**Kick-off: 280 Ah lithium iron phosphate cell**

Builders of storage cabinets and small electric vehicles need a sealed, rechargeable 3.2 V cell that drops into their existing packs. We plan 2,000,000 a year. It is a commodity, so cost matters greatly, but never ahead of safety.

**Capacity and current.** 280 Ah rated, because cells in series must match. Daily duty is 140 A, with up to 280 A continuous. At 140 A it may give off 10 W at most; the floor stands on a cold plate.

**Fit.** The body follows the prismatic 280 pattern: 173.7 x 71.7 x 204.5 mm, each within 0.5 mm, over any covering. The pattern also fixes two round posts, 16 mm across, 123 mm apart along the cell, tops 207.2 mm above the floor. Mass: 6 kg at most.

**Busbars.** These are already tooled. The positive end takes two M6 bolts, 18 mm apart across the cell, centred 12 mm inboard of the post, on a seat 10 mm above the post's top. The negative end takes one M6 on the post's axis, on a seat 5.5 mm above the top. Bolts are tightened to 6 Nm. The monitoring system needs somewhere on the negative pole to weld a sense lead, clear of the busbar.

**Loads.** Each terminal must bear 1,000 N up or down through its busbar, acting up to 9 mm to one side of the bolt pattern's centre. Packs clamp the large faces with 3 to 5 kN, and the cell swells as it charges and ages.

**Safety.** If abuse makes gas, it must leave through the top at 0.4 to 0.8 MPa. The outside must withstand 2.5 kV DC to neighbouring cells. The cell ships charged, so its poles must be covered in transit.

**Life.** Ten years sealed, with no service inside.

Processes and suppliers are open.

---

**What has to fit in the box**

The bay fixes the outside, so I work inwards. The film and the tapes under it take 0.2 mm on each large face and 0.3 mm on each narrow side, where the film laps. That leaves a can of 71.3 x 173.1 mm. With 0.8 mm walls its inside is 69.7 x 171.5 mm.

Capacity is a matter of coated area. I count on 25 Ah per square metre of cathode face, so 280 Ah needs 11.2 m2. One thick roll is simplest to wind, but its round ends waste the corners. At 63.3 mm thick and 168.6 mm long its section is about 9,800 mm2. Two rolls of 31.65 mm, side by side, give 10,250 mm2. At the same packing the single roll would hold about 272 Ah, so I take two.

Each turn is separator, anode, separator, cathode: 0.016 + 0.124 + 0.016 + 0.16 = 0.316 mm. I lay the turns out as closed laps at that pitch. Forty-eight cathode turns lie between forty-nine of anode, so both faces of all the cathode look at graphite. The cathode is 15.6 m long and 182 mm high: 2 rolls x 2 faces x 15.6 x 0.182 x 25 = 284 Ah. The anode overhangs it by 1.5 mm at top and bottom, and the separator overhangs the anode by as much again.

Dry, the rolls fill 91% of the can's width. Wrap and tapes leave about 6 mm. A 3% swell on charge takes 1.9 mm; wetting and age take more, and after that the pack's end plates carry the force.

**A can with one seam**

An extruded tube with a welded floor needs less press tooling, but it puts a second seam of about 483 mm under the electrolyte, and each seam has to stay tight for ten years. At two million a year a transfer press pays for itself. I draw the can from 1 mm aluminium 3003 and iron the walls to 0.8 mm. That asks for round corners (3.2 mm) and heels (2.8 mm), and no undercut.

The lid closes the only long seam. A coined step, 1 mm deep with 0.08 mm of clearance a side, drops into the can, backs the laser weld and sets the lid's height.

The terminals' load decides the lid's thickness. I estimate 120 MPa at the post hole's edge with 1,000 N on a post and a 3.5 mm lid. Bending stress goes with the inverse square of thickness, so 3 mm would see about 163 MPa, above the roughly 145 MPa at which 3003-H14 yields. I keep 3.5 mm.

**Getting 280 A through the lid without a leak**

Each post has a 28 mm flange under the lid and a 16 mm shank through an 18.2 mm hole, which leaves 1.1 mm all round for insulation. An FKM seal 2.1 mm thick lies between flange and lid. The lid insulator, 1.5 mm thick there, stops the squeeze: 0.6 / 2.1 = 29%. Above the lid, a square aluminium ring is welded to the post and sits in a moulded PPS collar. A nut would do the same job, but it can loosen in ten years and nobody can reach it under the terminal piece. Four pegs on the collar enter the lid 15.3 mm from the post's axis. At 6 Nm each takes about 98 N, or 7.5 MPa in shear.

The cathode side is aluminium and the anode side copper, as the chemistry demands. The positive post is therefore one cold-headed piece of 3003, with a flange 4 mm thick. An all-copper negative post would need a fusion weld to an aluminium terminal, and that joint turns brittle. I put the change of metal inside the post instead: a cold-headed copper foot, friction welded to an aluminium top without melting. The joint lies 0.6 mm above the lid's underside, on the dry side of the squeezed seal.

Inside, every turn has its own tab of bare foil, 52 mm wide. The copper tabs are the tighter ones: 2 bundles x 49 x 0.01 x 52 = 51 mm2, or 2.7 A/mm2 at 140 A. The aluminium tabs come to 75 mm2 and 1.9 A/mm2. They are welded to stamped, forked connectors 1.5 mm thick, with a prong for each roll and a gap for the filling stream.

**Terminals to suit the busbar**

The positive block must carry its bolts 12 mm inboard of its post. I forge it in 6101-T6 with a low foot over the post, and sink a well in the foot so that the laser goes through only 2.5 mm. The collar runs on as a shelf beneath the block and bears it when it is pushed down.

The negative lug is a dished forging, 35 mm across. Its centre is the post's own boss, which rises 2 mm into the dish and holds the M6. A 3 mm thick tongue reaches 19.5 mm beyond the disc for the sense lead.

**Gas, filling and insulation**

The burst vent is 0.3 mm aluminium with one coined score along its middle and round both ends. Two doors, about 270 mm2 in all, hinge on the unscored sides. A resealing valve would add a spring and a seat that could leak, for a cell that is scrap once it has vented. The injection-moulded PP insulator has a grille below the vent, open downwards and to both sides, so a roll that rises can't blank it. Its pads stand 0.5 mm over the rolls and hold them down.

Electrolyte enters by a 3.2 mm hole. A 3.9 mm rubber plug closes it, and a cold-headed cap is welded flush above. PP film and a spacer keep the rolls off the can. Outside goes polyester film, die cut and folded, with bought tapes over the lower edges, where a folded sheet leaves the corners open, and over the upper edges, where it ends.

**Order of assembly**

I mould the collars round their rings, weld the vent under the lid, and weld the connectors to the posts. Insulator, seals and posts enter the lid from below, collars from above; a press holds the squeeze while the rings are welded. The rolls are wound and taped, then laid open on either side of the lid, so that the laser can reach the tabs. They swing together, are wrapped, and slide into the can. Then come the lid weld, leak test, baking, filling, first charge, plug and cap. Tapes, film, patch and terminal pieces follow, and last the six polyimide shipping tapes.

**Check against the brief**

The strengthening of lid, insulator and negative post called for below isn't in the model yet, and it holds up the release.

- Capacity: not shown yet. I calculate 284 Ah, but on an assumed 25 Ah per square metre. That is only 1.5% over, so the coating weight must hold. Sample cells have to be discharged before release, and the coating made heavier if they fall short.
- Body: met at nominal size; 173.7 x 71.7 x 204.5 mm. A can 0.5 mm longer would put the length over the laps on its upper limit, with nothing left for tolerance. All six shipping tapes end on top. One that ran down a narrow side would have to be peeled off before the cell enters its bay; these keep the poles covered until the cell is in place.
- Posts: met; 16 mm, 123 mm apart, 207.2 mm high.
- Busbar seats, bolts and sense lead: met; seats at 217.2 and 212.7 mm, positive bolts 18 mm apart and 12 mm inboard, the tongue's top 2.5 mm below the busbar's seat.
- Mass: about 5.4 kg by estimate, under 6 kg; to be weighed.
- Heat: 140² x 0.4 milliohm = 7.8 W. The resistance is an estimate; to be tested, as is 280 A continuous, where the copper tabs see 5.5 A/mm2.
- 1,000 N: missed at both terminals, until lid, insulator and negative post are shown to bear a pull beside the post. On the positive terminal the force can act 15 mm from the post's axis. The flange then presses the insulator's edge at about 21 MPa, and harder where pockets for the lid's keys thin it. That is close to what PP bears, and the off-axis pull adds to the lid's stress. Taken as a radial strip, a 3 mm flange on the positive post would see 6 x 40 N/mm x 5 mm x 13/8 / 3², or about 220 MPa, at the shank: twice what 1050-H14 yields at. So this post is of 3003-H14 with a flange 4 mm thick, which gives 220 x (3/4)² = 124 MPa against a yield of about 145. It leaves the aluminium tabs 3.8 mm to fold in, where the copper ones have 4.8 mm; that fold has to be tried. Lid and insulator have to be worked out for the off-axis pull at both posts, and strengthened where they fall short. So has the block's weld, which is pulled from up to 15 mm to one side. On the negative post, with the force 9 mm off, the 3 mm copper flange sees 6 x 29 N/mm x 5 mm x 13/8 / 3², or about 157 MPa. Annealed copper yields at about 70, so the foot needs a harder temper that outlasts the friction weld's heat, or a thicker flange. This is my weakest spot, and a pull test at both posts must settle it before tooling.
- 6 Nm: to be tested. It gives about 5 kN, which on the roughly 80 mm2 of a thread 5.7 mm deep is 62 MPa. The block has margin; the soft negative post, at about 70 MPa, would have little. Its boss therefore rises 2 mm into the lug's dish, so that 7.7 mm of thread sees 62 x 5.7 / 7.7 = 46 MPa. This thread also lies 2 mm from the lug's weld and must be gauged afterwards, and the weld has to be tried beside the raised boss. The busbar spans the lug's 31 mm dish, 1 mm clear of the boss; how far bar and lug bend under the 5 kN has still to be worked out.
- Clamping and swelling: 5 kN is 0.14 MPa on the large face; to be tested with aged cells.
- Venting at 0.4 to 0.8 MPa: to be tested. The 0.1 mm left under the score is a starting value for burst trials.
- 2.5 kV and ten years sealed: to be tested. Laser heat near rubber and plastic, the copper to aluminium joint, and the tapes' hold on thin separator need proving first.
- Poles covered in transit: to be tested with a probe, as the tapes are laid by hand.
- Cost: not costed. Hand taping and the can's blank are the first places to save.

design.py (build123d, millimetres) builds the pieces and their assembly, and ends with product, the parts list, where each made piece names the folder of its shop programs. Its other words: bodies: what moves as one, the first standing still; joins: how the copies of a body hold; flexible: thin and springy; order: each copy with the way it comes from, and how far; yearly: how many are made in a year; spec: the ratings, loads, sizes and flows of such a product; turn: leaves its place by turning; tools: tool points with their payload; fills: oil, gas, sand, potting or vacuum in a vessel, not drawn.

FILE: design.py
"""LiFePO4 prismatic cell, 3.2 V, 280 Ah: two flat rolls in a drawn aluminium can."""
from functools import cache
from itertools import pairwise
from math import cos, pi, radians, sin, tan

from build123d import *


# Body and posts mate as prismatic 280, with M6 in the negative post and in the positive's block; sizes over the film
WIDTH, LENGTH, HEIGHT = 71.7, 173.7, 204.5
POST_PITCH, POST_D, POST_TOP = 123, 16, 207.2
POST_Y = POST_PITCH / 2

# Blue wrap and top patch
FILM, PATCH_T, PATCH_RIM = 0.1, 0.3, 1
LAP = 10  # under the seam
HEM = 6
CODE_W, CODE_L = 10, 21  # window for the serial code, from the vent's middle

# Can and lid: the lid's step sits on the rim and backs the laser seam, which is made from the side
FLOOR, WALL = 1, 0.8  # the floor keeps the strip's thickness, the walls are ironed
CORNER_R, HEEL_R = 3.2, 2.8
CAN_W, CAN_L = WIDTH - 4 * FILM, LENGTH - 6 * FILM
LID_T = 3.5  # 120 MPa at the hole's edge with 1000 N on a post
STEP_H, STEP_LEAD = 1, 0.4
FIT = 0.08  # a side, where one pressed piece locates another
PLAY = 0.1  # a side, round moulded pieces
POST_HOLE = 18.2
PEG_D, PEG_H, PEG_AT, PEG_TIGHT = 4, 0.7, 10.8, 0.08  # half-sheared keys for collars and insulator

# Vent: one score along the middle and round both ends outlines two doors, which hinge on the straight sides.
# The 0.1 under it is meant to tear at 0.4 to 0.8 MPa; burst trials set its final depth
VENT_L, VENT_W = 31, 20
VENT_T, VENT_LAND = 0.3, 2.5
DOORS_L, DOORS_W, SCORE_W, SCORE_DEPTH = 25, 14, 0.6, 0.2

# Fill port: the cap fills its tapered seat and lies flush
FILL_Y, FILL_D, SEAT_FLOOR, SEAT_D, SEAT_DEPTH = 30, 3.2, 8, 9, 1.6
PLUG_D, PLUG_L, PLUG_LEAD, PLUG_HEAD_D, PLUG_HEAD_H = 3.9, 4.5, 1.5, 4.8, 0.7

# Feedthroughs: the insulator stops the seal's squeeze at 29%; square retainer, collar and pegs take a bolt's torque
COLLAR, COLLAR_R, COLLAR_H, SPIGOT_L = 27, 4, 2.8, 2
SHELF_L, SHELF_W = 35, 15  # the black collar runs on under the terminal block and bears it, flush with the ring
RING, RING_R, RING_T, RING_BORE = 22, 4, 2, POST_D + 2 * FIT
FLANGE_D, FLANGE_T, POST_CAP_H, POST_EDGE = 28, 3, 6, 0.2
POSITIVE_FLANGE_T = 4  # 124 MPa at the shank with 1000 N on the block
PIP_HOLE, PIP_D, PIP_H = 5, 4.85, 1.5  # pips on the posts centre the connectors and the block
SEAL_D, SEAL_T, SLEEVE_H, SEAL_ROOM = 21.2, 2.1, 1, 24.2

# Lid insulator: three hollow pads keep the rolls down; the middle one is the vent's grille, open below and to both sides
INS_W, INS_L, INS_R, INS_T = 67.5, 170, 2.5, 1.5
SKIRT_H, DRAFT, ROOT_R = 5, 1, 0.4
SHUT_OFF = 3.5  # lean of the pads' inner walls, where the mould shuts through the grille
ROLL_PLAY, BAY_PLAY, DRAIN_D = 0.5, 0.3, 3  # over the rolls; at each end of a connector; in the end pads
GRILLE_W, GRILLE_PITCH, GRILLE_COUNT, RIB_T, RIB_H = 3.4, 7, 9, 1.1, 5

# Rolls: separator, anode, separator and cathode follow each other in every turn; the first and last electrode is anode.
# Dry, as drawn, they fill 91% of the can's width, which leaves 6 for swelling
TURNS, AH_PER_M2 = 48, 25  # of the cathode, a coated face
CATHODE_T, ANODE_T, SEPARATOR_T = 0.16, 0.124, 0.016  # foils with both coats; film
AL_FOIL, CU_FOIL = 0.015, 0.01
CATHODE_H, ANODE_H, ROLL_H = 182, 185, 188  # anode overhangs cathode, separator both
EYE, STRAIGHT = 1, 137  # what is left of the flat mandrel
TURN_T = CATHODE_T + ANODE_T + 2 * SEPARATOR_T
INNER_LAPS = [EYE / 2 + turn * TURN_T for turn in range(TURNS + 1)]
ANODE_LAPS = [r + SEPARATOR_T for r in INNER_LAPS]
OUTER_LAPS = [r + ANODE_T for r in ANODE_LAPS]
CATHODE_LAPS = [r + SEPARATOR_T for r in OUTER_LAPS[:-1]]
ROLL_T = 2 * (OUTER_LAPS[-1] + SEPARATOR_T)
CATHODE_L = sum(2 * STRAIGHT + pi * (2 * r + CATHODE_T) for r in CATHODE_LAPS)
AMP_HOURS = 2 * 2 * CATHODE_L * CATHODE_H * AH_PER_M2 / 1e6  # two rolls, both faces opposite anode
ROLL_TAPE_W, ROLL_TAPE_L = 30, 170
BAG_R, BAG_HEEL_R = 0.5, 1.5
SPACER_W, SPACER_L, SPACER_T, SPACER_HOLE, SPACER_GRID = 65.5, 167.5, 0.5, 4, (32, 28, 2, 6)

# Connectors and tabs: each turn has one tab of its own bare foil; a bundle is welded over 10 from its tip, the rest is slack
LINK_W, LINK_T, LINK_R, LINK_OUT, LINK_IN, FORK_W, FORK_AT = 60, 1.5, 3, 15, 46.5, 12, 22
TAB_W, TAB_Y, TAB_TIP, TAB_RISE, TAB_R = 52, 42, 10, 0.8, 0.7
WELD_TAPE_W, WELD_TAPE_L, WELD_TAPE_X = 22, 54, 18

# Terminal pieces: forgings that lie on post and retainer ring, laser welded where they are thinnest
BLOCK_L, BLOCK_W, BLOCK_H, BLOCK_AT, BLOCK_R = 36, 16, 10, -12, 1.5
FOOT_W, FOOT_H, WELL_D, WELD_T = 22, 4.5, 12, 2.5  # the block's foot over the post
LUG_D, LUG_H, DISH_D, LUG_BORE = 35, 5.5, 31, 10
TONGUE_W, TONGUE_L, TONGUE_T, LUG_R = 18, 37, 3, 4
BOSS_D = LUG_BORE - 2 * FIT  # the negative post's boss is the dish's centre
BOSS_RISE = 2  # over the dish's floor, for a longer thread in soft metal
FORGE_DRAFT, FORGE_R = 3, 2
BOLT_D, BOLT_CORE, BOLT_PITCH, THREAD_DEPTH, CORE_DEPTH = 6, 5, 18, 5.7, 7.2  # blind M6; 6 Nm at most

TAPE_T = 0.1
TAPE_WIDTHS = {"End": 24, "Block": 50, "Flat": 25, "Cross": 35, "Long": 25, "Edge": 25}

# Levels
CAN_FOOT = 2 * FILM
LID_TOP = HEIGHT - PATCH_T - FILM
LID_UNDER = LID_TOP - LID_T
CAN_H = LID_UNDER + STEP_H - CAN_FOOT
FLANGE_TOP = LID_UNDER - INS_T
POST_FOOT, POSITIVE_FOOT = FLANGE_TOP - FLANGE_T, FLANGE_TOP - POSITIVE_FLANGE_T
LINK_UNDER, POSITIVE_LINK_UNDER = POST_FOOT - LINK_T, POSITIVE_FOOT - LINK_T
SPACER_TOP = CAN_FOOT + FLOOR + SPACER_T
ROLL_MID = SPACER_TOP + FILM + SEPARATOR_T + ROLL_H / 2
ROLL_TOP = ROLL_MID + ROLL_H / 2
SHANK_H = POST_TOP - POST_CAP_H - FLANGE_TOP  # from the flange to the post's upper end
RING_SEAT = POST_TOP - RING_T - LID_TOP
INS_H = LID_UNDER - ROLL_TOP - ROLL_PLAY
TERMINAL_TOP = POST_TOP + BLOCK_H

POSTS = [(0, POST_Y), (0, -POST_Y)]
PEGS = [(side * PEG_AT, y + end * PEG_AT) for _, y in POSTS for side in (1, -1) for end in (1, -1)]
BOLTS = [(side * BOLT_PITCH / 2, BLOCK_AT) for side in (-1, 1)]
PRONG = [(FORK_W / 2, -FORK_AT), (FORK_W / 2, -LINK_IN), (LINK_W / 2, -LINK_IN), (LINK_W / 2, LINK_OUT)]
LINK = PRONG + [(-x, y) for x, y in PRONG[::-1]]
BAY_IN, BAY_OUT = POST_Y - LINK_IN - BAY_PLAY, POST_Y + LINK_OUT + BAY_PLAY
TAB_WELDS = [(TAB_Y, POSITIVE_LINK_UNDER - len(CATHODE_LAPS) * AL_FOIL), (-TAB_Y, LINK_UNDER - len(ANODE_LAPS) * CU_FOIL)]  # y, z

# Where the tapes bear; heights are over the patch
BLOCK_LEAN = BLOCK_H * tan(radians(FORGE_DRAFT))
BLOCK_FRONT, BLOCK_BACK = (POST_Y + BLOCK_AT + side * (BLOCK_W / 2 - BLOCK_LEAN) for side in (-1, 1))
BLOCK_TOP = (BLOCK_L / 2 - BLOCK_LEAN, BLOCK_FRONT, BLOCK_BACK, TERMINAL_TOP - HEIGHT)
ON_LUG, IN_DISH = POST_TOP + LUG_H - HEIGHT, POST_TOP + WELD_T + BOSS_RISE - HEIGHT

# Wraps: middle planes of face and inner flap; height; inside radii of corner and heel
INNER_WRAP = ((INS_W + FILM) / 2, (INS_L + FILM) / 2, FLANGE_TOP - SPACER_TOP, BAG_R, BAG_HEEL_R)
OUTER_WRAP = ((WIDTH - FILM) / 2, CAN_L / 2 + 1.5 * FILM, LID_TOP, CORNER_R + FILM, HEEL_R + FILM)
FLAPS = [(-1, 0, LAP), (1, FILM, 0)]  # side, lift over the inner flap, reach past the middle


def folded(path, t, r, width, plane):
    """A strip of thickness t, folded along its middle line with inside radius r."""
    with BuildPart() as strip:
        with BuildSketch(plane):
            with BuildLine():
                FilletPolyline(*path, radius=r + t / 2)
            trace(line_width=t)
        extrude(amount=width / 2, both=True)
    return strip.part


def envelope(x, y, top, corner_r, heel_r):
    """One film under the floor and up both faces; its flaps lap in the middle of the narrow sides."""
    low, foot = FILM / 2, heel_r + FILM
    with BuildPart() as wrap:
        add(folded([(-x, top), (-x, low), (x, low), (x, top)], FILM, heel_r, 2 * (y - corner_r) - FILM, Plane.XZ))
        for side, lift, reach in FLAPS:
            flaps = [(-side * reach, -y - lift), (side * x, -y - lift), (side * x, y + lift), (-side * reach, y + lift)]
            add(folded(flaps, FILM, corner_r, top - foot, Plane.XY.offset((foot + top) / 2)))
    return wrap.part


def can_form(inset, top):
    """The can's outside as a solid, or a form that lies inset within it."""
    with BuildPart() as form:
        with BuildSketch(Plane.XY.offset(inset)):
            RectangleRounded(CAN_W - 2 * inset, CAN_L - 2 * inset, CORNER_R - inset)
        extrude(amount=top - inset)
        fillet(form.edges().group_by(Axis.Z)[0], HEEL_R - inset)
    return form.part


def make_can():
    """Seamless: no weld lies under the electrolyte."""
    with BuildPart() as can:
        add(can_form(0, CAN_H))
        add(Pos(0, 0, FLOOR - WALL) * can_form(WALL, CAN_H), mode=Mode.SUBTRACT)
    return can.part


def coined_lid():
    """The lid before it is pierced."""
    with BuildPart() as lid:
        with BuildSketch():
            RectangleRounded(CAN_W, CAN_L, CORNER_R)
            offset(amount=-WALL - FIT)
        extrude(amount=STEP_H)
        chamfer(lid.edges().group_by(Axis.Z)[0], STEP_LEAD)
        with BuildSketch(Plane.XY.offset(STEP_H)):
            RectangleRounded(CAN_W, CAN_L, CORNER_R)
        extrude(amount=LID_T - STEP_H)
        # The vent lies flush in a pocket
        with BuildSketch():
            SlotOverall(VENT_L + 2 * FIT, VENT_W + 2 * FIT)
        extrude(amount=VENT_T, mode=Mode.SUBTRACT)
        # Keys and fill seat are pushed through: proud below, sunk above
        for z, mode in ((0, Mode.ADD), (LID_T, Mode.SUBTRACT)):
            with Locations(*[(x, y, z - PEG_H / 2) for x, y in PEGS]):
                Cylinder(PEG_D / 2, PEG_H, mode=mode)
        with Locations((0, FILL_Y, -PEG_H / 2)):
            Cylinder(SEAT_D / 2, PEG_H)
        with Locations((0, FILL_Y, LID_T - SEAT_DEPTH / 2)):
            Cone(SEAT_FLOOR / 2, SEAT_D / 2, SEAT_DEPTH, mode=Mode.SUBTRACT)
    return lid.part


def make_lid():
    with BuildPart() as lid:
        add(coined_lid())
        with BuildSketch():
            SlotOverall(VENT_L - 2 * VENT_LAND, VENT_W - 2 * VENT_LAND)
            with Locations(*POSTS):
                Circle(POST_HOLE / 2)
            with Locations((0, FILL_Y)):
                Circle(FILL_D / 2)
        extrude(amount=LID_T, both=True, mode=Mode.SUBTRACT)
    return lid.part


def make_burst_vent():
    with BuildPart() as vent:
        with BuildSketch():
            SlotOverall(VENT_L, VENT_W)
        extrude(amount=VENT_T)
        with BuildSketch(Plane.XY.offset(VENT_T)):
            SlotOverall(DOORS_L, DOORS_W)
            offset(amount=-SCORE_W, mode=Mode.SUBTRACT)
            Rectangle(DOORS_L - DOORS_W, VENT_W, mode=Mode.SUBTRACT)
            Rectangle(DOORS_L - SCORE_W, SCORE_W)
        extrude(amount=-SCORE_DEPTH, mode=Mode.SUBTRACT)
    return vent.part


def make_vent_film():
    with BuildPart() as film:
        with BuildSketch():
            SlotOverall(VENT_L, VENT_W)
        extrude(amount=FILM)
    return film.part


def post_foot(flange_t):
    """A post's flange and shank, with the pip that centres its connector."""
    with BuildPart() as foot:
        for d, height in ((FLANGE_D, flange_t), (POST_D, flange_t + SHANK_H), (PIP_D, -PIP_H)):
            with BuildSketch():
                Circle(d / 2)
            extrude(amount=height)
    return foot.part


def make_negative_post_foot():
    return post_foot(FLANGE_T)


def post_top(spigot_d, spigot_h):
    """A post's upper end, with the spigot that centres its terminal piece."""
    with BuildPart() as top:
        with BuildSketch():
            Circle(POST_D / 2)
        extrude(amount=POST_CAP_H)
        chamfer(top.edges().group_by(Axis.Z)[-1], POST_EDGE)
        with BuildSketch():
            Circle(spigot_d / 2)
        extrude(amount=POST_CAP_H + spigot_h)
    return top.part


def make_negative_post_top():
    """As turned and tapped after the friction weld; its M6 draws the busbar onto the lug's rim."""
    with BuildPart() as top:
        add(post_top(BOSS_D, WELD_T + BOSS_RISE))
        with Locations((0, 0, POST_CAP_H + WELD_T + BOSS_RISE)):
            CounterBoreHole(BOLT_CORE / 2, BOLT_D / 2, THREAD_DEPTH + BOSS_RISE, CORE_DEPTH + BOSS_RISE)
    return top.part


def make_positive_post():
    with BuildPart() as post:
        add(post_foot(POSITIVE_FLANGE_T))
        add(Pos(0, 0, POSITIVE_FLANGE_T + SHANK_H) * post_top(PIP_D, PIP_H))
    return post.part


def make_post_seal():
    """At its free height; the sleeve lines the lid's hole."""
    with BuildPart() as seal:
        for d, height in ((SEAL_D, SEAL_T), (POST_HOLE - PLAY, SEAL_T + SLEEVE_H)):
            with BuildSketch():
                Circle(d / 2)
            extrude(amount=height)
        Hole(POST_D / 2)
    return seal.part


def make_retainer_ring():
    """Welded flush with the post while a press holds the seal down; the bead sinks into the post's chamfer."""
    with BuildPart() as ring:
        with BuildSketch():
            RectangleRounded(RING, RING, RING_R)
        extrude(amount=RING_T)
        Hole(RING_BORE / 2)
    return ring.part


def moulded_collar(shelf):
    """Moulded round the retainer ring, it keeps ring and post off the lid; four tight pegs stop it turning."""
    with BuildPart() as collar:
        with BuildSketch():
            RectangleRounded(COLLAR, COLLAR, COLLAR_R)
        extrude(amount=COLLAR_H, taper=2 * DRAFT)
        fillet(collar.edges().group_by(Axis.Z)[-1], ROOT_R)
        if shelf:
            with BuildSketch():
                with Locations((0, BLOCK_AT)):
                    RectangleRounded(SHELF_L, SHELF_W, BLOCK_R)
            extrude(amount=RING_SEAT + RING_T, taper=2 * DRAFT)
        with BuildSketch():
            Circle(POST_HOLE / 2 - PLAY)
        extrude(amount=-SPIGOT_L)
        with BuildSketch():
            with GridLocations(2 * PEG_AT, 2 * PEG_AT, 2, 2):
                Circle((PEG_D + PEG_TIGHT) / 2)
        extrude(amount=PLAY - PEG_H)
        with BuildSketch(Plane.XY.offset(RING_SEAT)):
            RectangleRounded(RING, RING, RING_R)
        extrude(amount=RING_T, mode=Mode.SUBTRACT)
        Hole(POST_D / 2 + PLAY)
    return collar.part


def make_positive_collar():
    return moulded_collar(shelf=True)


def make_negative_collar():
    return moulded_collar(shelf=False)


def pad_wells():
    """The hollows of the insulator's pads; a rib backs each bar of the grille."""
    with BuildPart() as wells:
        with BuildSketch():
            RectangleRounded(INS_W - 2 * INS_T, 2 * (BAY_IN - INS_T), INS_R - INS_T)
            with GridLocations(0, INS_L / 2 + BAY_OUT, 1, 2):
                RectangleRounded(INS_W - 2 * INS_T, INS_L / 2 - BAY_OUT - 2 * INS_T, INS_R - INS_T)
        extrude(amount=INS_T - INS_H, taper=SHUT_OFF)
        with BuildSketch(Plane.XY.offset(INS_T - INS_H)):
            with GridLocations(GRILLE_PITCH, 0, GRILLE_COUNT - 1, 1):
                Rectangle(RIB_T, 2 * BAY_IN)
        extrude(amount=RIB_H, taper=DRAFT, mode=Mode.SUBTRACT)
    return wells.part


def make_lid_insulator():
    with BuildPart() as insulator:
        with BuildSketch():
            RectangleRounded(INS_W, INS_L, INS_R)
        extrude(amount=-INS_H, taper=DRAFT)
        # Between the pads, a bay with a skirt keys each connector
        for z, width, short in ((INS_T, INS_W - 2 * INS_T, 0), (INS_T + SKIRT_H, 2 * INS_W, 2 * INS_T)):
            with BuildSketch(Plane.XY.offset(-z)):
                with GridLocations(0, BAY_IN + BAY_OUT, 1, 2):
                    RectangleRounded(width, BAY_OUT - BAY_IN - short, ROOT_R)
            extrude(amount=-INS_H, taper=-DRAFT, mode=Mode.SUBTRACT)
        fillet(insulator.edges().group_by(Axis.Z)[0], ROOT_R)
        add(pad_wells(), mode=Mode.SUBTRACT)
        with BuildSketch(Plane.XY.offset(-INS_H)):
            with GridLocations(GRILLE_PITCH, 0, GRILLE_COUNT, 1):
                Rectangle(GRILLE_W, 2 * (BAY_IN + INS_T))
            with GridLocations(0, INS_L / 2 + BAY_OUT, 1, 2):
                Circle(DRAIN_D / 2)
        extrude(amount=INS_H - INS_T, taper=DRAFT, mode=Mode.SUBTRACT)
        with Locations(*POSTS):
            Hole(SEAL_ROOM / 2)
        with Locations((0, FILL_Y)):
            Hole(SEAT_D / 2 + BAY_PLAY)
        with Locations(*PEGS):
            Hole(PEG_D / 2 + BAY_PLAY, PEG_H + PLAY)
    return insulator.part


def make_connector():
    """A forked plate: one prong for each roll, and the fill port between them."""
    with BuildPart() as connector:
        with BuildSketch() as plan:
            Polygon(*LINK, align=None)
            fillet(plan.vertices(), LINK_R)
        extrude(amount=LINK_T)
        Hole(PIP_HOLE / 2)
    return connector.part


def lap(r, t, height):
    """One turn of a web round the flat mandrel."""
    with BuildPart() as turn:
        with BuildSketch(Plane.XY.offset(-height / 2)):
            SlotCenterToCenter(STRAIGHT, 2 * (r + t), rotation=90)
            SlotCenterToCenter(STRAIGHT, 2 * r, rotation=90, mode=Mode.SUBTRACT)
        extrude(amount=height)
    return turn.part


def electrode(laps, t, foil, height, tab_y, link_under):
    """The tabs of all turns rise clear of the separator, gather toward the roll's outer face and fold in under the connector."""
    tabs, bundle = [r + (t - foil) / 2 for r in laps], len(laps) * foil
    tip, back = TAB_TIP - ROLL_T / 2, tabs[-1] + foil
    knee, top = ROLL_H / 2 + TAB_RISE, link_under - ROLL_MID
    with BuildPart() as gathered:
        with BuildSketch(Plane.XZ.offset(-tab_y - TAB_W / 2)) as section:
            Polygon((tabs[0], knee), (back, knee), (back, top), (tip, top), (tip, top - bundle),
                    (back - bundle, top - bundle), (back - bundle, knee + bundle), (tabs[0], knee + foil), align=None)
            fillet(section.vertices().group_by(Axis.X)[-2], TAB_R)
            fillet(section.vertices().group_by(Axis.X)[-1].sort_by(Axis.Y)[-1], TAB_R + bundle)
            with Locations(*[(x, height / 2) for x in tabs]):
                Rectangle(foil, knee - height / 2, align=Align.MIN)
        extrude(amount=TAB_W)
    return gathered.part.fuse(Compound([lap(r, t, height) for r in laps]))


@cache
def make_right_cathode():
    """LiFePO4 on both sides of aluminium foil."""
    return electrode(CATHODE_LAPS, CATHODE_T, AL_FOIL, CATHODE_H, TAB_Y, POSITIVE_LINK_UNDER)


@cache
def make_right_anode():
    """Graphite on both sides of copper foil."""
    return electrode(ANODE_LAPS, ANODE_T, CU_FOIL, ANODE_H, -TAB_Y, LINK_UNDER)


def make_left_cathode():
    return make_right_cathode().mirror(Plane.YZ)


def make_left_anode():
    return make_right_anode().mirror(Plane.YZ)


def separator(laps, side):
    first, last = laps[0], laps[-1] + SEPARATOR_T
    with BuildPart() as run:
        with Locations((side * (first + last) / 2, 0, -(ROLL_H + SEPARATOR_T) / 2)):
            Box(last - first, LAP, SEPARATOR_T)
    return run.part.fuse(Compound([lap(r, SEPARATOR_T, ROLL_H) for r in laps]))


def make_inner_separator():
    """On the inner face of every anode turn."""
    return separator(INNER_LAPS, -1)


def make_outer_separator():
    """On the outer face of every anode turn."""
    return separator(OUTER_LAPS, 1)


def make_roll_tape():
    """Closes a roll over the end of its outer separator."""
    with BuildPart() as tape:
        with BuildSketch(Plane.YZ.offset(ROLL_T / 2)):
            Rectangle(ROLL_TAPE_W, ROLL_TAPE_L)
        extrude(amount=TAPE_T)
    return tape.part


def make_inner_wrap():
    return envelope(*INNER_WRAP)


def make_bottom_spacer():
    with BuildPart() as spacer:
        with BuildSketch():
            RectangleRounded(SPACER_W, SPACER_L, CORNER_R)
            with GridLocations(*SPACER_GRID):
                Circle(SPACER_HOLE / 2, mode=Mode.SUBTRACT)
        extrude(amount=SPACER_T)
    return spacer.part


def make_fill_plug():
    with BuildPart() as plug:
        with BuildSketch(Plane.XZ):
            Polygon((0, -PLUG_L), (FILL_D / 2 - 2 * PLAY, -PLUG_L), (PLUG_D / 2, PLUG_LEAD - PLUG_L), (PLUG_D / 2, 0),
                    (PLUG_HEAD_D / 2, 0), (PLUG_HEAD_D / 2, PLUG_HEAD_H), (0, PLUG_HEAD_H), align=None)
        revolve(axis=Axis.Z)
    return plug.part


def make_fill_cap():
    """Hollow over the plug's head."""
    with BuildPart() as cap:
        with Locations((0, 0, SEAT_DEPTH / 2)):
            Cone(SEAT_FLOOR / 2, SEAT_D / 2, SEAT_DEPTH)
        with BuildSketch():
            Circle(PLUG_HEAD_D / 2 + 2 * PLAY)
        extrude(amount=PLUG_HEAD_H + PLAY, mode=Mode.SUBTRACT)
    return cap.part


def make_heel_tape():
    """Closes the insulation over the can's lower edges and corners."""
    with BuildPart() as tape:
        add(can_form(-FILM, HEM))
        add(can_form(0, HEM), mode=Mode.SUBTRACT)
        Box(CAN_W - 2 * HEM, CAN_L - 2 * HEM, HEM, mode=Mode.SUBTRACT)
    return tape.part


def make_rim_tape():
    """Closes the insulation over the lid's edge and seam."""
    with BuildPart() as tape:
        with BuildSketch(Plane.XY.offset(-FILM)):
            RectangleRounded(CAN_W + 2 * FILM, CAN_L + 2 * FILM, CORNER_R + FILM)
            Rectangle(CAN_W - 2 * HEM, CAN_L - 2 * HEM, mode=Mode.SUBTRACT)
        extrude(amount=HEM)
        with BuildSketch():
            RectangleRounded(CAN_W, CAN_L, CORNER_R)
        extrude(amount=HEM, mode=Mode.SUBTRACT)
    return tape.part


def make_outer_wrap():
    return envelope(*OUTER_WRAP)


def make_top_patch():
    with BuildPart() as patch:
        with BuildSketch():
            RectangleRounded(WIDTH - 2 * PATCH_RIM, LENGTH - 2 * PATCH_RIM, CORNER_R - PATCH_RIM)
            with Locations(*POSTS):
                RectangleRounded(COLLAR + 4 * PLAY, COLLAR + 4 * PLAY, COLLAR_R, mode=Mode.SUBTRACT)
            with Locations((0, POST_Y + BLOCK_AT)):
                RectangleRounded(SHELF_L + 4 * PLAY, SHELF_W + 4 * PLAY, BLOCK_R, mode=Mode.SUBTRACT)
            SlotOverall(VENT_L + 4 * PLAY, VENT_W + 4 * PLAY, mode=Mode.SUBTRACT)
            Rectangle(CODE_W, CODE_L, align=(Align.CENTER, Align.MAX), mode=Mode.SUBTRACT)
        extrude(amount=PATCH_T)
    return patch.part


def forged_block():
    """The block and its foot before they are drilled."""
    with BuildPart() as block:
        with BuildSketch():
            with Locations((0, BLOCK_AT)):
                RectangleRounded(BLOCK_L, BLOCK_W, BLOCK_R)
        extrude(amount=BLOCK_H, taper=FORGE_DRAFT)
        with BuildSketch():
            Circle(FOOT_W / 2)
            Rectangle(FOOT_W, -BLOCK_AT, align=(Align.CENTER, Align.MAX))
        extrude(amount=FOOT_H, taper=FORGE_DRAFT)
        fillet(block.edges().filter_by(Axis.X).filter_by_position(Axis.Z, FOOT_H - 1, FOOT_H + 1), FORGE_R)
    return block.part


def make_terminal_block():
    """Positive terminal: two M6 for the busbar, and the laser's well over the post."""
    with BuildPart() as block:
        add(forged_block())
        with Locations((0, 0, BLOCK_H)):
            CounterBoreHole(PIP_HOLE / 2, WELL_D / 2, BLOCK_H - WELD_T)
            with Locations(*BOLTS):
                CounterBoreHole(BOLT_CORE / 2, BOLT_D / 2, THREAD_DEPTH, CORE_DEPTH)
    return block.part


def forged_lug():
    """The dished disc and its tongue before they are drilled."""
    with BuildPart() as lug:
        with BuildSketch():
            Circle(LUG_D / 2)
        extrude(amount=LUG_H, taper=FORGE_DRAFT)
        with BuildSketch():
            RectangleRounded(TONGUE_W, TONGUE_L, LUG_R, align=(Align.CENTER, Align.MIN))
        extrude(amount=TONGUE_T, taper=FORGE_DRAFT)
        with Locations((0, 0, (WELD_T + LUG_H) / 2)):
            Cone(WELL_D / 2, DISH_D / 2, LUG_H - WELD_T, mode=Mode.SUBTRACT)
    return lug.part


def make_terminal_lug():
    """Negative terminal; the sense lead is welded to its tongue, clear of the busbar."""
    with BuildPart() as lug:
        add(forged_lug())
        Hole(LUG_BORE / 2)
    return lug.part


def make_weld_tape():
    with BuildPart() as tape:
        with BuildSketch():
            Rectangle(WELD_TAPE_W, WELD_TAPE_L)
        extrude(amount=-TAPE_T)
    return tape.part


def crumpled(*rows):
    """A tape stuck on by hand: flat facets between rows of points across it, each x, y and height over the patch."""
    rows = [[Vector(p) for p in row] for row in rows]
    facets = []
    for a, b in pairwise(rows):
        while len(a) + len(b) > 2:
            along_a = len(b) == 1 or len(a) > 1 and (a[1] - b[0]).length < (b[1] - a[0]).length
            facets.append((a[0], a[1] if along_a else b[1], b[0]))
            a, b = (a[1:], b) if along_a else (a, b[1:])
    normals = [(q - p).cross(r - p).normalized() for p, q, r in facets]
    back = {p: p + TAPE_T * sum((n for f, n in zip(facets, normals) if p in f), Vector()).normalized() for row in rows for p in row}
    rim = rows[0] + [row[-1] for row in rows[1:-1]] + rows[-1][::-1] + [row[0] for row in rows[-2::-1]]
    skin = [*facets, *[[back[p] for p in f] for f in facets], *[f for p, q in pairwise(rim) for f in ((p, q, back[q]), (p, back[q], back[p]))]]
    with BuildPart() as tape:
        add(Solid(Shell([Face(Wire.make_polygon(f)) for f in skin])))
    return tape.part


def round_lug(d, start, end, height):
    """A row of points round the negative post, from one angle to another."""
    step = 30 if end > start else -30
    return [(d / 2 * cos(radians(a)), d / 2 * sin(radians(a)) - POST_Y, height) for a in range(start, end + step, step)]


def make_end_tape():
    """Across the block, with a foot at each end."""
    x, front, back, top = BLOCK_TOP
    return crumpled([(-22, 67, 0), (-24, 42, 0)],
                    [(-19, 66, 0), (-20, 42, 0)],
                    [(-19, 62, 7), (-19, 54, 4), (-18.5, 42, 3)],
                    [(-x, 60, 9), (-x, back, top), (-x, front, top)],
                    [(x, 60, 9), (x, back, top), (x, front, top)],
                    [(25, 62, 2), (23, 51, 4), (20, 44, 3)],
                    [(28, 63, 0), (26, 43, 0)],
                    [(32, 62, 0), (29, 42, 0)])


def make_block_tape():
    x, front, back, top = BLOCK_TOP
    top += TAPE_T
    return crumpled([(-24, 37, 0), (-14, 32, 0), (-1, 25, 0), (1, 19, 0), (17, 16, 0), (26, 20, 0)],
                    [(-24, 39, 0), (-13, 35, 0), (-1, 28, 0), (9, 24, 0), (16, 28, 0), (27, 27, 0)],
                    [(-23, 40, 1), (-12, 38, 0), (-4, 33, 2), (8, 29, 2), (16, 34, 3), (27, 30, 0)],
                    [(-22, 41, 0), (-18, 41, 3), (-7, 41, 3), (18, 41, 3), (29, 41, 0)],
                    [(-x, front - 0.5, top), (x, front - 0.5, top), (22, 43, 8)],
                    [(-x, back + 0.5, top), (x, back + 0.5, top), (25, 50, 13)],
                    [(-22, 68, 0), (-16, 70, 4), (-10, 73, 8), (10, 73, 8), (27, 66, 4)],
                    [(-23, 76, 0), (-8, 81, 0), (26, 79, 0)],
                    [(-24, 85.5, 0), (25, 85.5, 0)])


def make_flat_tape():
    return crumpled([(-35, -27, 0), (-29, -35, 0), (-21, -34, 0), (-16, -35, 0)],
                    [(-35, -24, 2), (-27, -31, 3), (-21, -31, 0), (-15, -32, 0)],
                    [(-33, -19, 0), (-25, -26, 0), (-19, -28, 0), (-13, -28, 2)],
                    [(-31, -16, 0), (-22, -17, 0), (-14, -20, 0), (-5, -21, 0), (9, -15, 0)],
                    [(-30, -13, 4), (-22, -12, 2), (-15, -14, 4), (-5, -12, 1), (11, -9, 0)],
                    [(-21, -1, 6), (-14, -3, 3), (-8, -6, 6), (2, -4, 2), (11, -2, 0)],
                    [(-17, 5, 4), (-9, 6, 5), (-2, 6, 3), (5, 5, 3), (8, 2, 5), (11, 3, 1)])


def make_cross_tape():
    """Across the lug, pressed into its dish."""
    return crumpled([(-16, -44, 0), (-21, -49, 0), (-25, -60, 0), (-28, -78, 0)],
                    [(-15, -45, 0), (-19, -51, 0), (-23, -58, 0), (-22, -63, 0), (-23, -73, 0), (-21, -81, 0)],
                    [(-13, -46, 4), (-18, -53, 3), (-22, -61, 4), (-19, -66, 2), (-20, -73, 4), (-14, -80, 0)],
                    round_lug(LUG_D + 1, 105, 255, ON_LUG), round_lug(DISH_D, 105, 255, ON_LUG),
                    [(0, -50, 7.5), (0, -57, IN_DISH), (0, -66, IN_DISH), (0, -73, 7.5)],
                    round_lug(DISH_D, 75, -75, ON_LUG), round_lug(LUG_D + 1, 75, -75, ON_LUG),
                    [(22, -44, 0), (26, -60, 0), (20, -78, 0)],
                    [(32, -44, 0), (27, -76, 0)])


def make_long_tape():
    """From the patch's end over the lug and its tongue."""
    rim = ON_LUG + TAPE_T
    return crumpled([(-12, -85.5, 0), (12, -85.5, 0)],
                    [(-12, -83.5, 0), (12, -83.5, 0)],
                    [(-12, -82, 2), (-8, -83, 5), (-3, -82, 3), (3, -83, 5), (8, -81, 4), (13, -82, 5)],
                    round_lug(LUG_D + 2, 225, 315, rim), round_lug(DISH_D - 1, 225, 315, rim),
                    [(-12, -POST_Y, rim), (-3, -POST_Y, IN_DISH + 1), (3, -POST_Y, IN_DISH + 1), (13, -POST_Y, rim)],
                    round_lug(DISH_D - 1, 135, 45, rim), round_lug(LUG_D + 2, 135, 45, rim),
                    [(-15, -41, 0), (-10, -41, 7), (-3, -39, 6), (9, -39, 6)],
                    [(-14, -35, 0), (-10, -34, 6.5), (-4, -34, 8), (9, -32, 6)],
                    [(-13, -27, 3), (-10, -25, 6.5), (-4, -24, 7), (9, -24, 6)],
                    [(-13, -20, 4), (-6, -20, 6), (1, -16, 3), (10, -12, 1)])


def make_edge_tape():
    return crumpled([(13, -85.5, 0), (28, -85.5, 0)],
                    [(14, -84, 0), (21, -83, 0), (28, -81, 0)],
                    [(14, -80, 5), (19, -80, 4), (23, -77, 1), (29, -76, 0)],
                    [(16, -68, 9), (21, -69, 6), (26, -69, 5), (32, -65, 1)],
                    [(15, -55, 9), (20, -58, 10), (25, -56, 6), (31, -59, 3)],
                    [(3, -44, 9), (14, -47, 9), (23, -50, 10)],
                    [(0, -32, 9), (12, -33, 9), (20, -35, 11)])


if __name__ == "__main__":
    seal, ring, connector = make_post_seal(), make_retainer_ring(), make_connector()
    inner_separator, outer_separator = make_inner_separator(), make_outer_separator()
    right, left = (Location((side * ROLL_T / 2, 0, ROLL_MID)) for side in (1, -1))
    assembly = Compound(children=[
        Location((0, 0, CAN_FOOT)) * make_can(),  # Can-1
        Location((0, 0, LID_UNDER)) * make_lid(),  # Lid-1
        Location((0, 0, LID_UNDER)) * make_burst_vent(),  # Burst vent-1
        Location((0, 0, LID_UNDER)) * make_lid_insulator(),  # Lid insulator-1
        *[Location((x, y, FLANGE_TOP + (INS_T - SEAL_T) / 2)) * seal for x, y in POSTS],  # Post seal
        Location((0, POST_Y, POSITIVE_FOOT)) * make_positive_post(),  # Positive post-1
        Location((0, -POST_Y, POST_FOOT)) * make_negative_post_foot(),  # Negative post foot-1
        Location((0, -POST_Y, POST_TOP - POST_CAP_H)) * make_negative_post_top(),  # Negative post top-1
        Location((0, POST_Y, LID_TOP)) * make_positive_collar(),  # Positive collar-1
        Location((0, -POST_Y, LID_TOP)) * make_negative_collar(),  # Negative collar-1
        *[Location((x, y, LID_TOP + RING_SEAT)) * ring for x, y in POSTS],  # Retainer ring
        Location((0, POST_Y, POSITIVE_LINK_UNDER)) * connector,  # Positive connector-1
        Location((0, -POST_Y, LINK_UNDER), 180) * connector,  # Negative connector-1
        right * make_right_cathode(),  # Right cathode-1
        right * make_right_anode(),  # Right anode-1
        left * make_left_cathode(),  # Left cathode-1
        left * make_left_anode(),  # Left anode-1
        *[place * inner_separator for place in (right, left)],  # Inner separator
        *[place * outer_separator for place in (right, left)],  # Outer separator
        *[place * make_roll_tape() for place in (right, left * Rot(Z=180))],  # Roll tape
        *[Location((side * WELD_TAPE_X, y, z)) * make_weld_tape() for side in (1, -1) for y, z in TAB_WELDS],  # Weld tape
        Location((0, 0, SPACER_TOP)) * make_inner_wrap(),  # Inner wrap-1
        Location((0, 0, CAN_FOOT + FLOOR)) * make_bottom_spacer(),  # Bottom spacer-1
        Location((0, FILL_Y, LID_TOP - SEAT_DEPTH)) * make_fill_plug(),  # Fill plug-1
        Location((0, FILL_Y, LID_TOP - SEAT_DEPTH)) * make_fill_cap(),  # Fill cap-1
        Location((0, 0, CAN_FOOT)) * make_heel_tape(),  # Heel tape-1
        Location((0, 0, LID_TOP), (180, 0, 0)) * make_rim_tape(),  # Rim tape-1
        Location() * make_outer_wrap(),  # Outer wrap-1
        Location((0, 0, HEIGHT - PATCH_T)) * make_top_patch(),  # Top patch-1
        Location((0, 0, LID_TOP)) * make_vent_film(),  # Vent film-1
        Location((0, POST_Y, POST_TOP)) * make_terminal_block(),  # Terminal block-1
        Location((0, -POST_Y, POST_TOP)) * make_terminal_lug(),  # Terminal lug-1
        Location((0, 0, HEIGHT)) * make_end_tape(),  # End tape-1
        Location((0, 0, HEIGHT)) * make_block_tape(),  # Block tape-1
        Location((0, 0, HEIGHT)) * make_flat_tape(),  # Flat tape-1
        Location((0, 0, HEIGHT)) * make_cross_tape(),  # Cross tape-1
        Location((0, 0, HEIGHT)) * make_long_tape(),  # Long tape-1
        Location((0, 0, HEIGHT)) * make_edge_tape(),  # Edge tape-1
    ])

AMBER, BLUE = "clear #f08400 plastic", "#2232b0 plastic"
PIECES = {
    "Can": ("aluminium 3003-H14", "aluminium"),
    "Lid": ("aluminium 3003-H14", "aluminium"),
    "Burst vent": ("aluminium 1050-H14", "aluminium"),
    "Lid insulator": ("PP", "white plastic"),
    "Post seal": ("rubber FKM", "black rubber"),
    "Positive post": ("aluminium 3003-H14", "aluminium"),
    "Negative post foot": ("copper ETP", "copper"),
    "Negative post top": ("aluminium 1050-H14", "aluminium"),
    "Positive collar": ("PPS-GF40", "black plastic"),
    "Negative collar": ("PPS-GF40", "white plastic"),
    "Retainer ring": ("aluminium 3003-H14", "aluminium"),
    "Positive connector": ("aluminium 1050-H14", "aluminium"),
    "Negative connector": ("copper ETP", "copper"),
    "Right cathode": ("aluminium winding", "dark grey"),
    "Left cathode": ("aluminium winding", "dark grey"),
    "Right anode": ("copper winding", "black"),
    "Left anode": ("copper winding", "black"),
    "Inner separator": ("insulation winding", "white plastic"),
    "Outer separator": ("insulation winding", "white plastic"),
    "Inner wrap": ("PP", "white plastic"),
    "Bottom spacer": ("PP", "white plastic"),
    "Fill plug": ("rubber EPDM", "black rubber"),
    "Fill cap": ("aluminium 3003-H14", "aluminium"),
    "Outer wrap": ("polyester film", BLUE),
    "Top patch": ("PC", "#26272d plastic"),
    "Vent film": ("polyester film", "#8cc4e0 plastic"),
    "Terminal block": ("aluminium 6101-T6", "aluminium"),
    "Terminal lug": ("aluminium 6101-T6", "aluminium"),
}


def above(*copies):
    return {"put": list(copies), "from": [0, 0, 1], "travel": 40}


def below(*copies, travel=40):
    return {"put": list(copies), "from": [0, 0, -1], "travel": travel}


def wound(copy):
    return {"put": [copy], "in_place": "wound"}


# Each roll: side, its four webs from the inside out with their closing tape, and the tapes on its positive and negative weld
ROLLS = {f"{hand} roll": (side, [f"Inner separator-{n}", f"{hand} anode-1", f"Outer separator-{n}", f"{hand} cathode-1", f"Roll tape-{n}"],
                          [f"Weld tape-{2 * n - 1}", f"Weld tape-{2 * n}"]) for hand, side, n in (("Right", 1, 1), ("Left", -1, 2))}

product = {
    "name": "LiFePO4 prismatic cell 3.2 V 280 Ah",
    "yearly": 2_000_000,
    "pieces": {
        **{name: {"folder": name.lower().replace(" ", "_"), "material": material, "finish": finish, "flexible": name.endswith("wrap")}
           for name, (material, finish) in PIECES.items()},
        **{f"{kind} tape": {"bought": f"polyester adhesive tape {2 * HEM} mm", "material": "polyester film", "finish": BLUE, "flexible": True}
           for kind in ("Heel", "Rim")},
        **{f"{kind} tape": {"bought": f"polyimide adhesive tape {width} mm", "material": "polyimide film", "finish": AMBER, "flexible": True}
           for kind, width in {"Roll": ROLL_TAPE_W, "Weld": WELD_TAPE_W, **TAPE_WIDTHS}.items()},
    },
    "bodies": {"cell": ["Can-1"]},
    "joins": [
        # Laser welds
        ["Lid-1", "Can-1", "weld"], ["Burst vent-1", "Lid-1", "weld"], ["Fill cap-1", "Lid-1", "weld"],
        ["Retainer ring-1", "Positive post-1", "weld"], ["Retainer ring-2", "Negative post top-1", "weld"],
        ["Positive connector-1", "Positive post-1", "weld"], ["Negative connector-1", "Negative post foot-1", "weld"],
        ["Terminal block-1", "Positive post-1", "weld"], ["Terminal lug-1", "Negative post top-1", "weld"],
        # Rotary friction weld, in which nothing melts, on the dry side of the seal
        ["Negative post top-1", "Negative post foot-1", "weld"],
        # Laser welds through the tab bundles, whose tips are first compacted ultrasonically
        *[[f"{hand} {foil}-1", f"{pole} connector-1", "weld"] for hand in ("Right", "Left") for foil, pole in (("cathode", "Positive"), ("anode", "Negative"))],
        # Keys against turning
        ["Positive collar-1", "Retainer ring-1", "overmould"], ["Negative collar-1", "Retainer ring-2", "overmould"],
        ["Positive collar-1", "Lid-1", "press"], ["Negative collar-1", "Lid-1", "press"],
        # Heat tacks
        ["Inner wrap-1", "Lid insulator-1", "weld"], ["Bottom spacer-1", "Inner wrap-1", "weld"],
        # Rubber, squeezed 18% and kept in by the fill cap
        ["Fill plug-1", "Lid-1", "press"],
        # Self-adhesive films
        ["Roll tape-1", "Outer separator-1", "glue"], ["Roll tape-2", "Outer separator-2", "glue"],
        ["Weld tape-1", "Right cathode-1", "glue"], ["Weld tape-2", "Right anode-1", "glue"],
        ["Weld tape-3", "Left cathode-1", "glue"], ["Weld tape-4", "Left anode-1", "glue"],
        ["Heel tape-1", "Can-1", "glue"], ["Rim tape-1", "Can-1", "glue"],
        ["Outer wrap-1", "Can-1", "glue"], ["Top patch-1", "Lid-1", "glue"], ["Vent film-1", "Lid-1", "glue"],
        ["End tape-1", "Terminal block-1", "glue"], ["Block tape-1", "Top patch-1", "glue"], ["Flat tape-1", "Top patch-1", "glue"],
        ["Cross tape-1", "Terminal lug-1", "glue"], ["Long tape-1", "Top patch-1", "glue"], ["Edge tape-1", "Top patch-1", "glue"],
    ],
    "order": [
        {"group": "positive collar", "steps": [{"put": ["Retainer ring-1"]}, below("Positive collar-1")]},
        {"group": "negative collar", "steps": [{"put": ["Retainer ring-2"]}, below("Negative collar-1")]},
        {"group": "negative post", "steps": [{"put": ["Negative post foot-1"]}, above("Negative post top-1"), below("Negative connector-1")]},
        {"group": "positive post", "steps": [{"put": ["Positive post-1"]}, below("Positive connector-1")]},
        {"group": "lid", "steps": [
            {"put": ["Lid-1"]}, below("Burst vent-1"), below("Lid insulator-1"), below("Post seal-1", "Post seal-2"),
            below("@positive post"), below("@negative post"), above("@positive collar"), above("@negative collar")]},
        # The four webs run onto the mandrel together
        *[{"group": roll, "steps": [{"put": webs[:1]}, *map(wound, webs[1:]),
                                    {"put": tapes, "from": [-side, 0, 0], "travel": 40}]}  # stuck on once the tabs are welded
          for roll, (side, webs, tapes) in ROLLS.items()],
        # The tabs are welded with the rolls lying open on either side of the lid; each roll then swings in about its outer top edge
        {"put": ["@lid"]},
        *[{"put": [f"@{roll}"], "turn": {"at": [side * ROLL_T, 0, ROLL_TOP], "axis": [0, -side, 0], "angle": 90}, "from": [0, 0, -1], "travel": HEIGHT}
          for roll, (side, _, _) in ROLLS.items()],
        wound("Inner wrap-1"),  # folded under and round the rolls
        below("Bottom spacer-1"), below("Can-1", travel=HEIGHT + 10),
        above("Fill plug-1"), above("Fill cap-1"),  # after leak test, baking, filling and first charge
        wound("Heel tape-1"), wound("Rim tape-1"),
        wound("Outer wrap-1"),  # folded round the can
        above("Top patch-1"), above("Vent film-1"), above("Terminal block-1", "Terminal lug-1"),
        above("End tape-1"), above("Block tape-1"), above("Flat tape-1"),
        above("Cross tape-1"), above("Long tape-1"), above("Edge tape-1"),
    ],
    "fills": [{"in": "Can-1", "of": "LiPF6 electrolyte", "litres": 0.1}],  # the free part; about 0.7 l more is in the rolls' pores
    "spec": {
        "size": [LENGTH, WIDTH, TERMINAL_TOP], "grams": 5430,
        "volts": 3.2, "amps": 280, "amp_hours": round(AMP_HOURS), "ka": 8, "watts_lost": 31,  # 8 kA into a dead short; fuse and BMS are the pack's
        "mates": [["Can-1", "prismatic 280", [0, 0, 0], [0, 0, 1]], ["Terminal block-1", "M6"], ["Negative post top-1", "M6"]],
        "swap": {"pull": [0, 0, 1], "grip": "Outer wrap-1", "live": False, "tools": True},  # off load; a cell is never dead
        "loads": [{"on": terminal, "newtons": 1000, "way": [0, 0, way], "at": [BOLT_PITCH / 2, y, POST_TOP + height]}  # all on one side
                  for terminal, y, height in (("Terminal block-1", POST_Y + BLOCK_AT, BLOCK_H), ("Terminal lug-1", -POST_Y, LUG_H)) for way in (-1, 1)],
    },
}
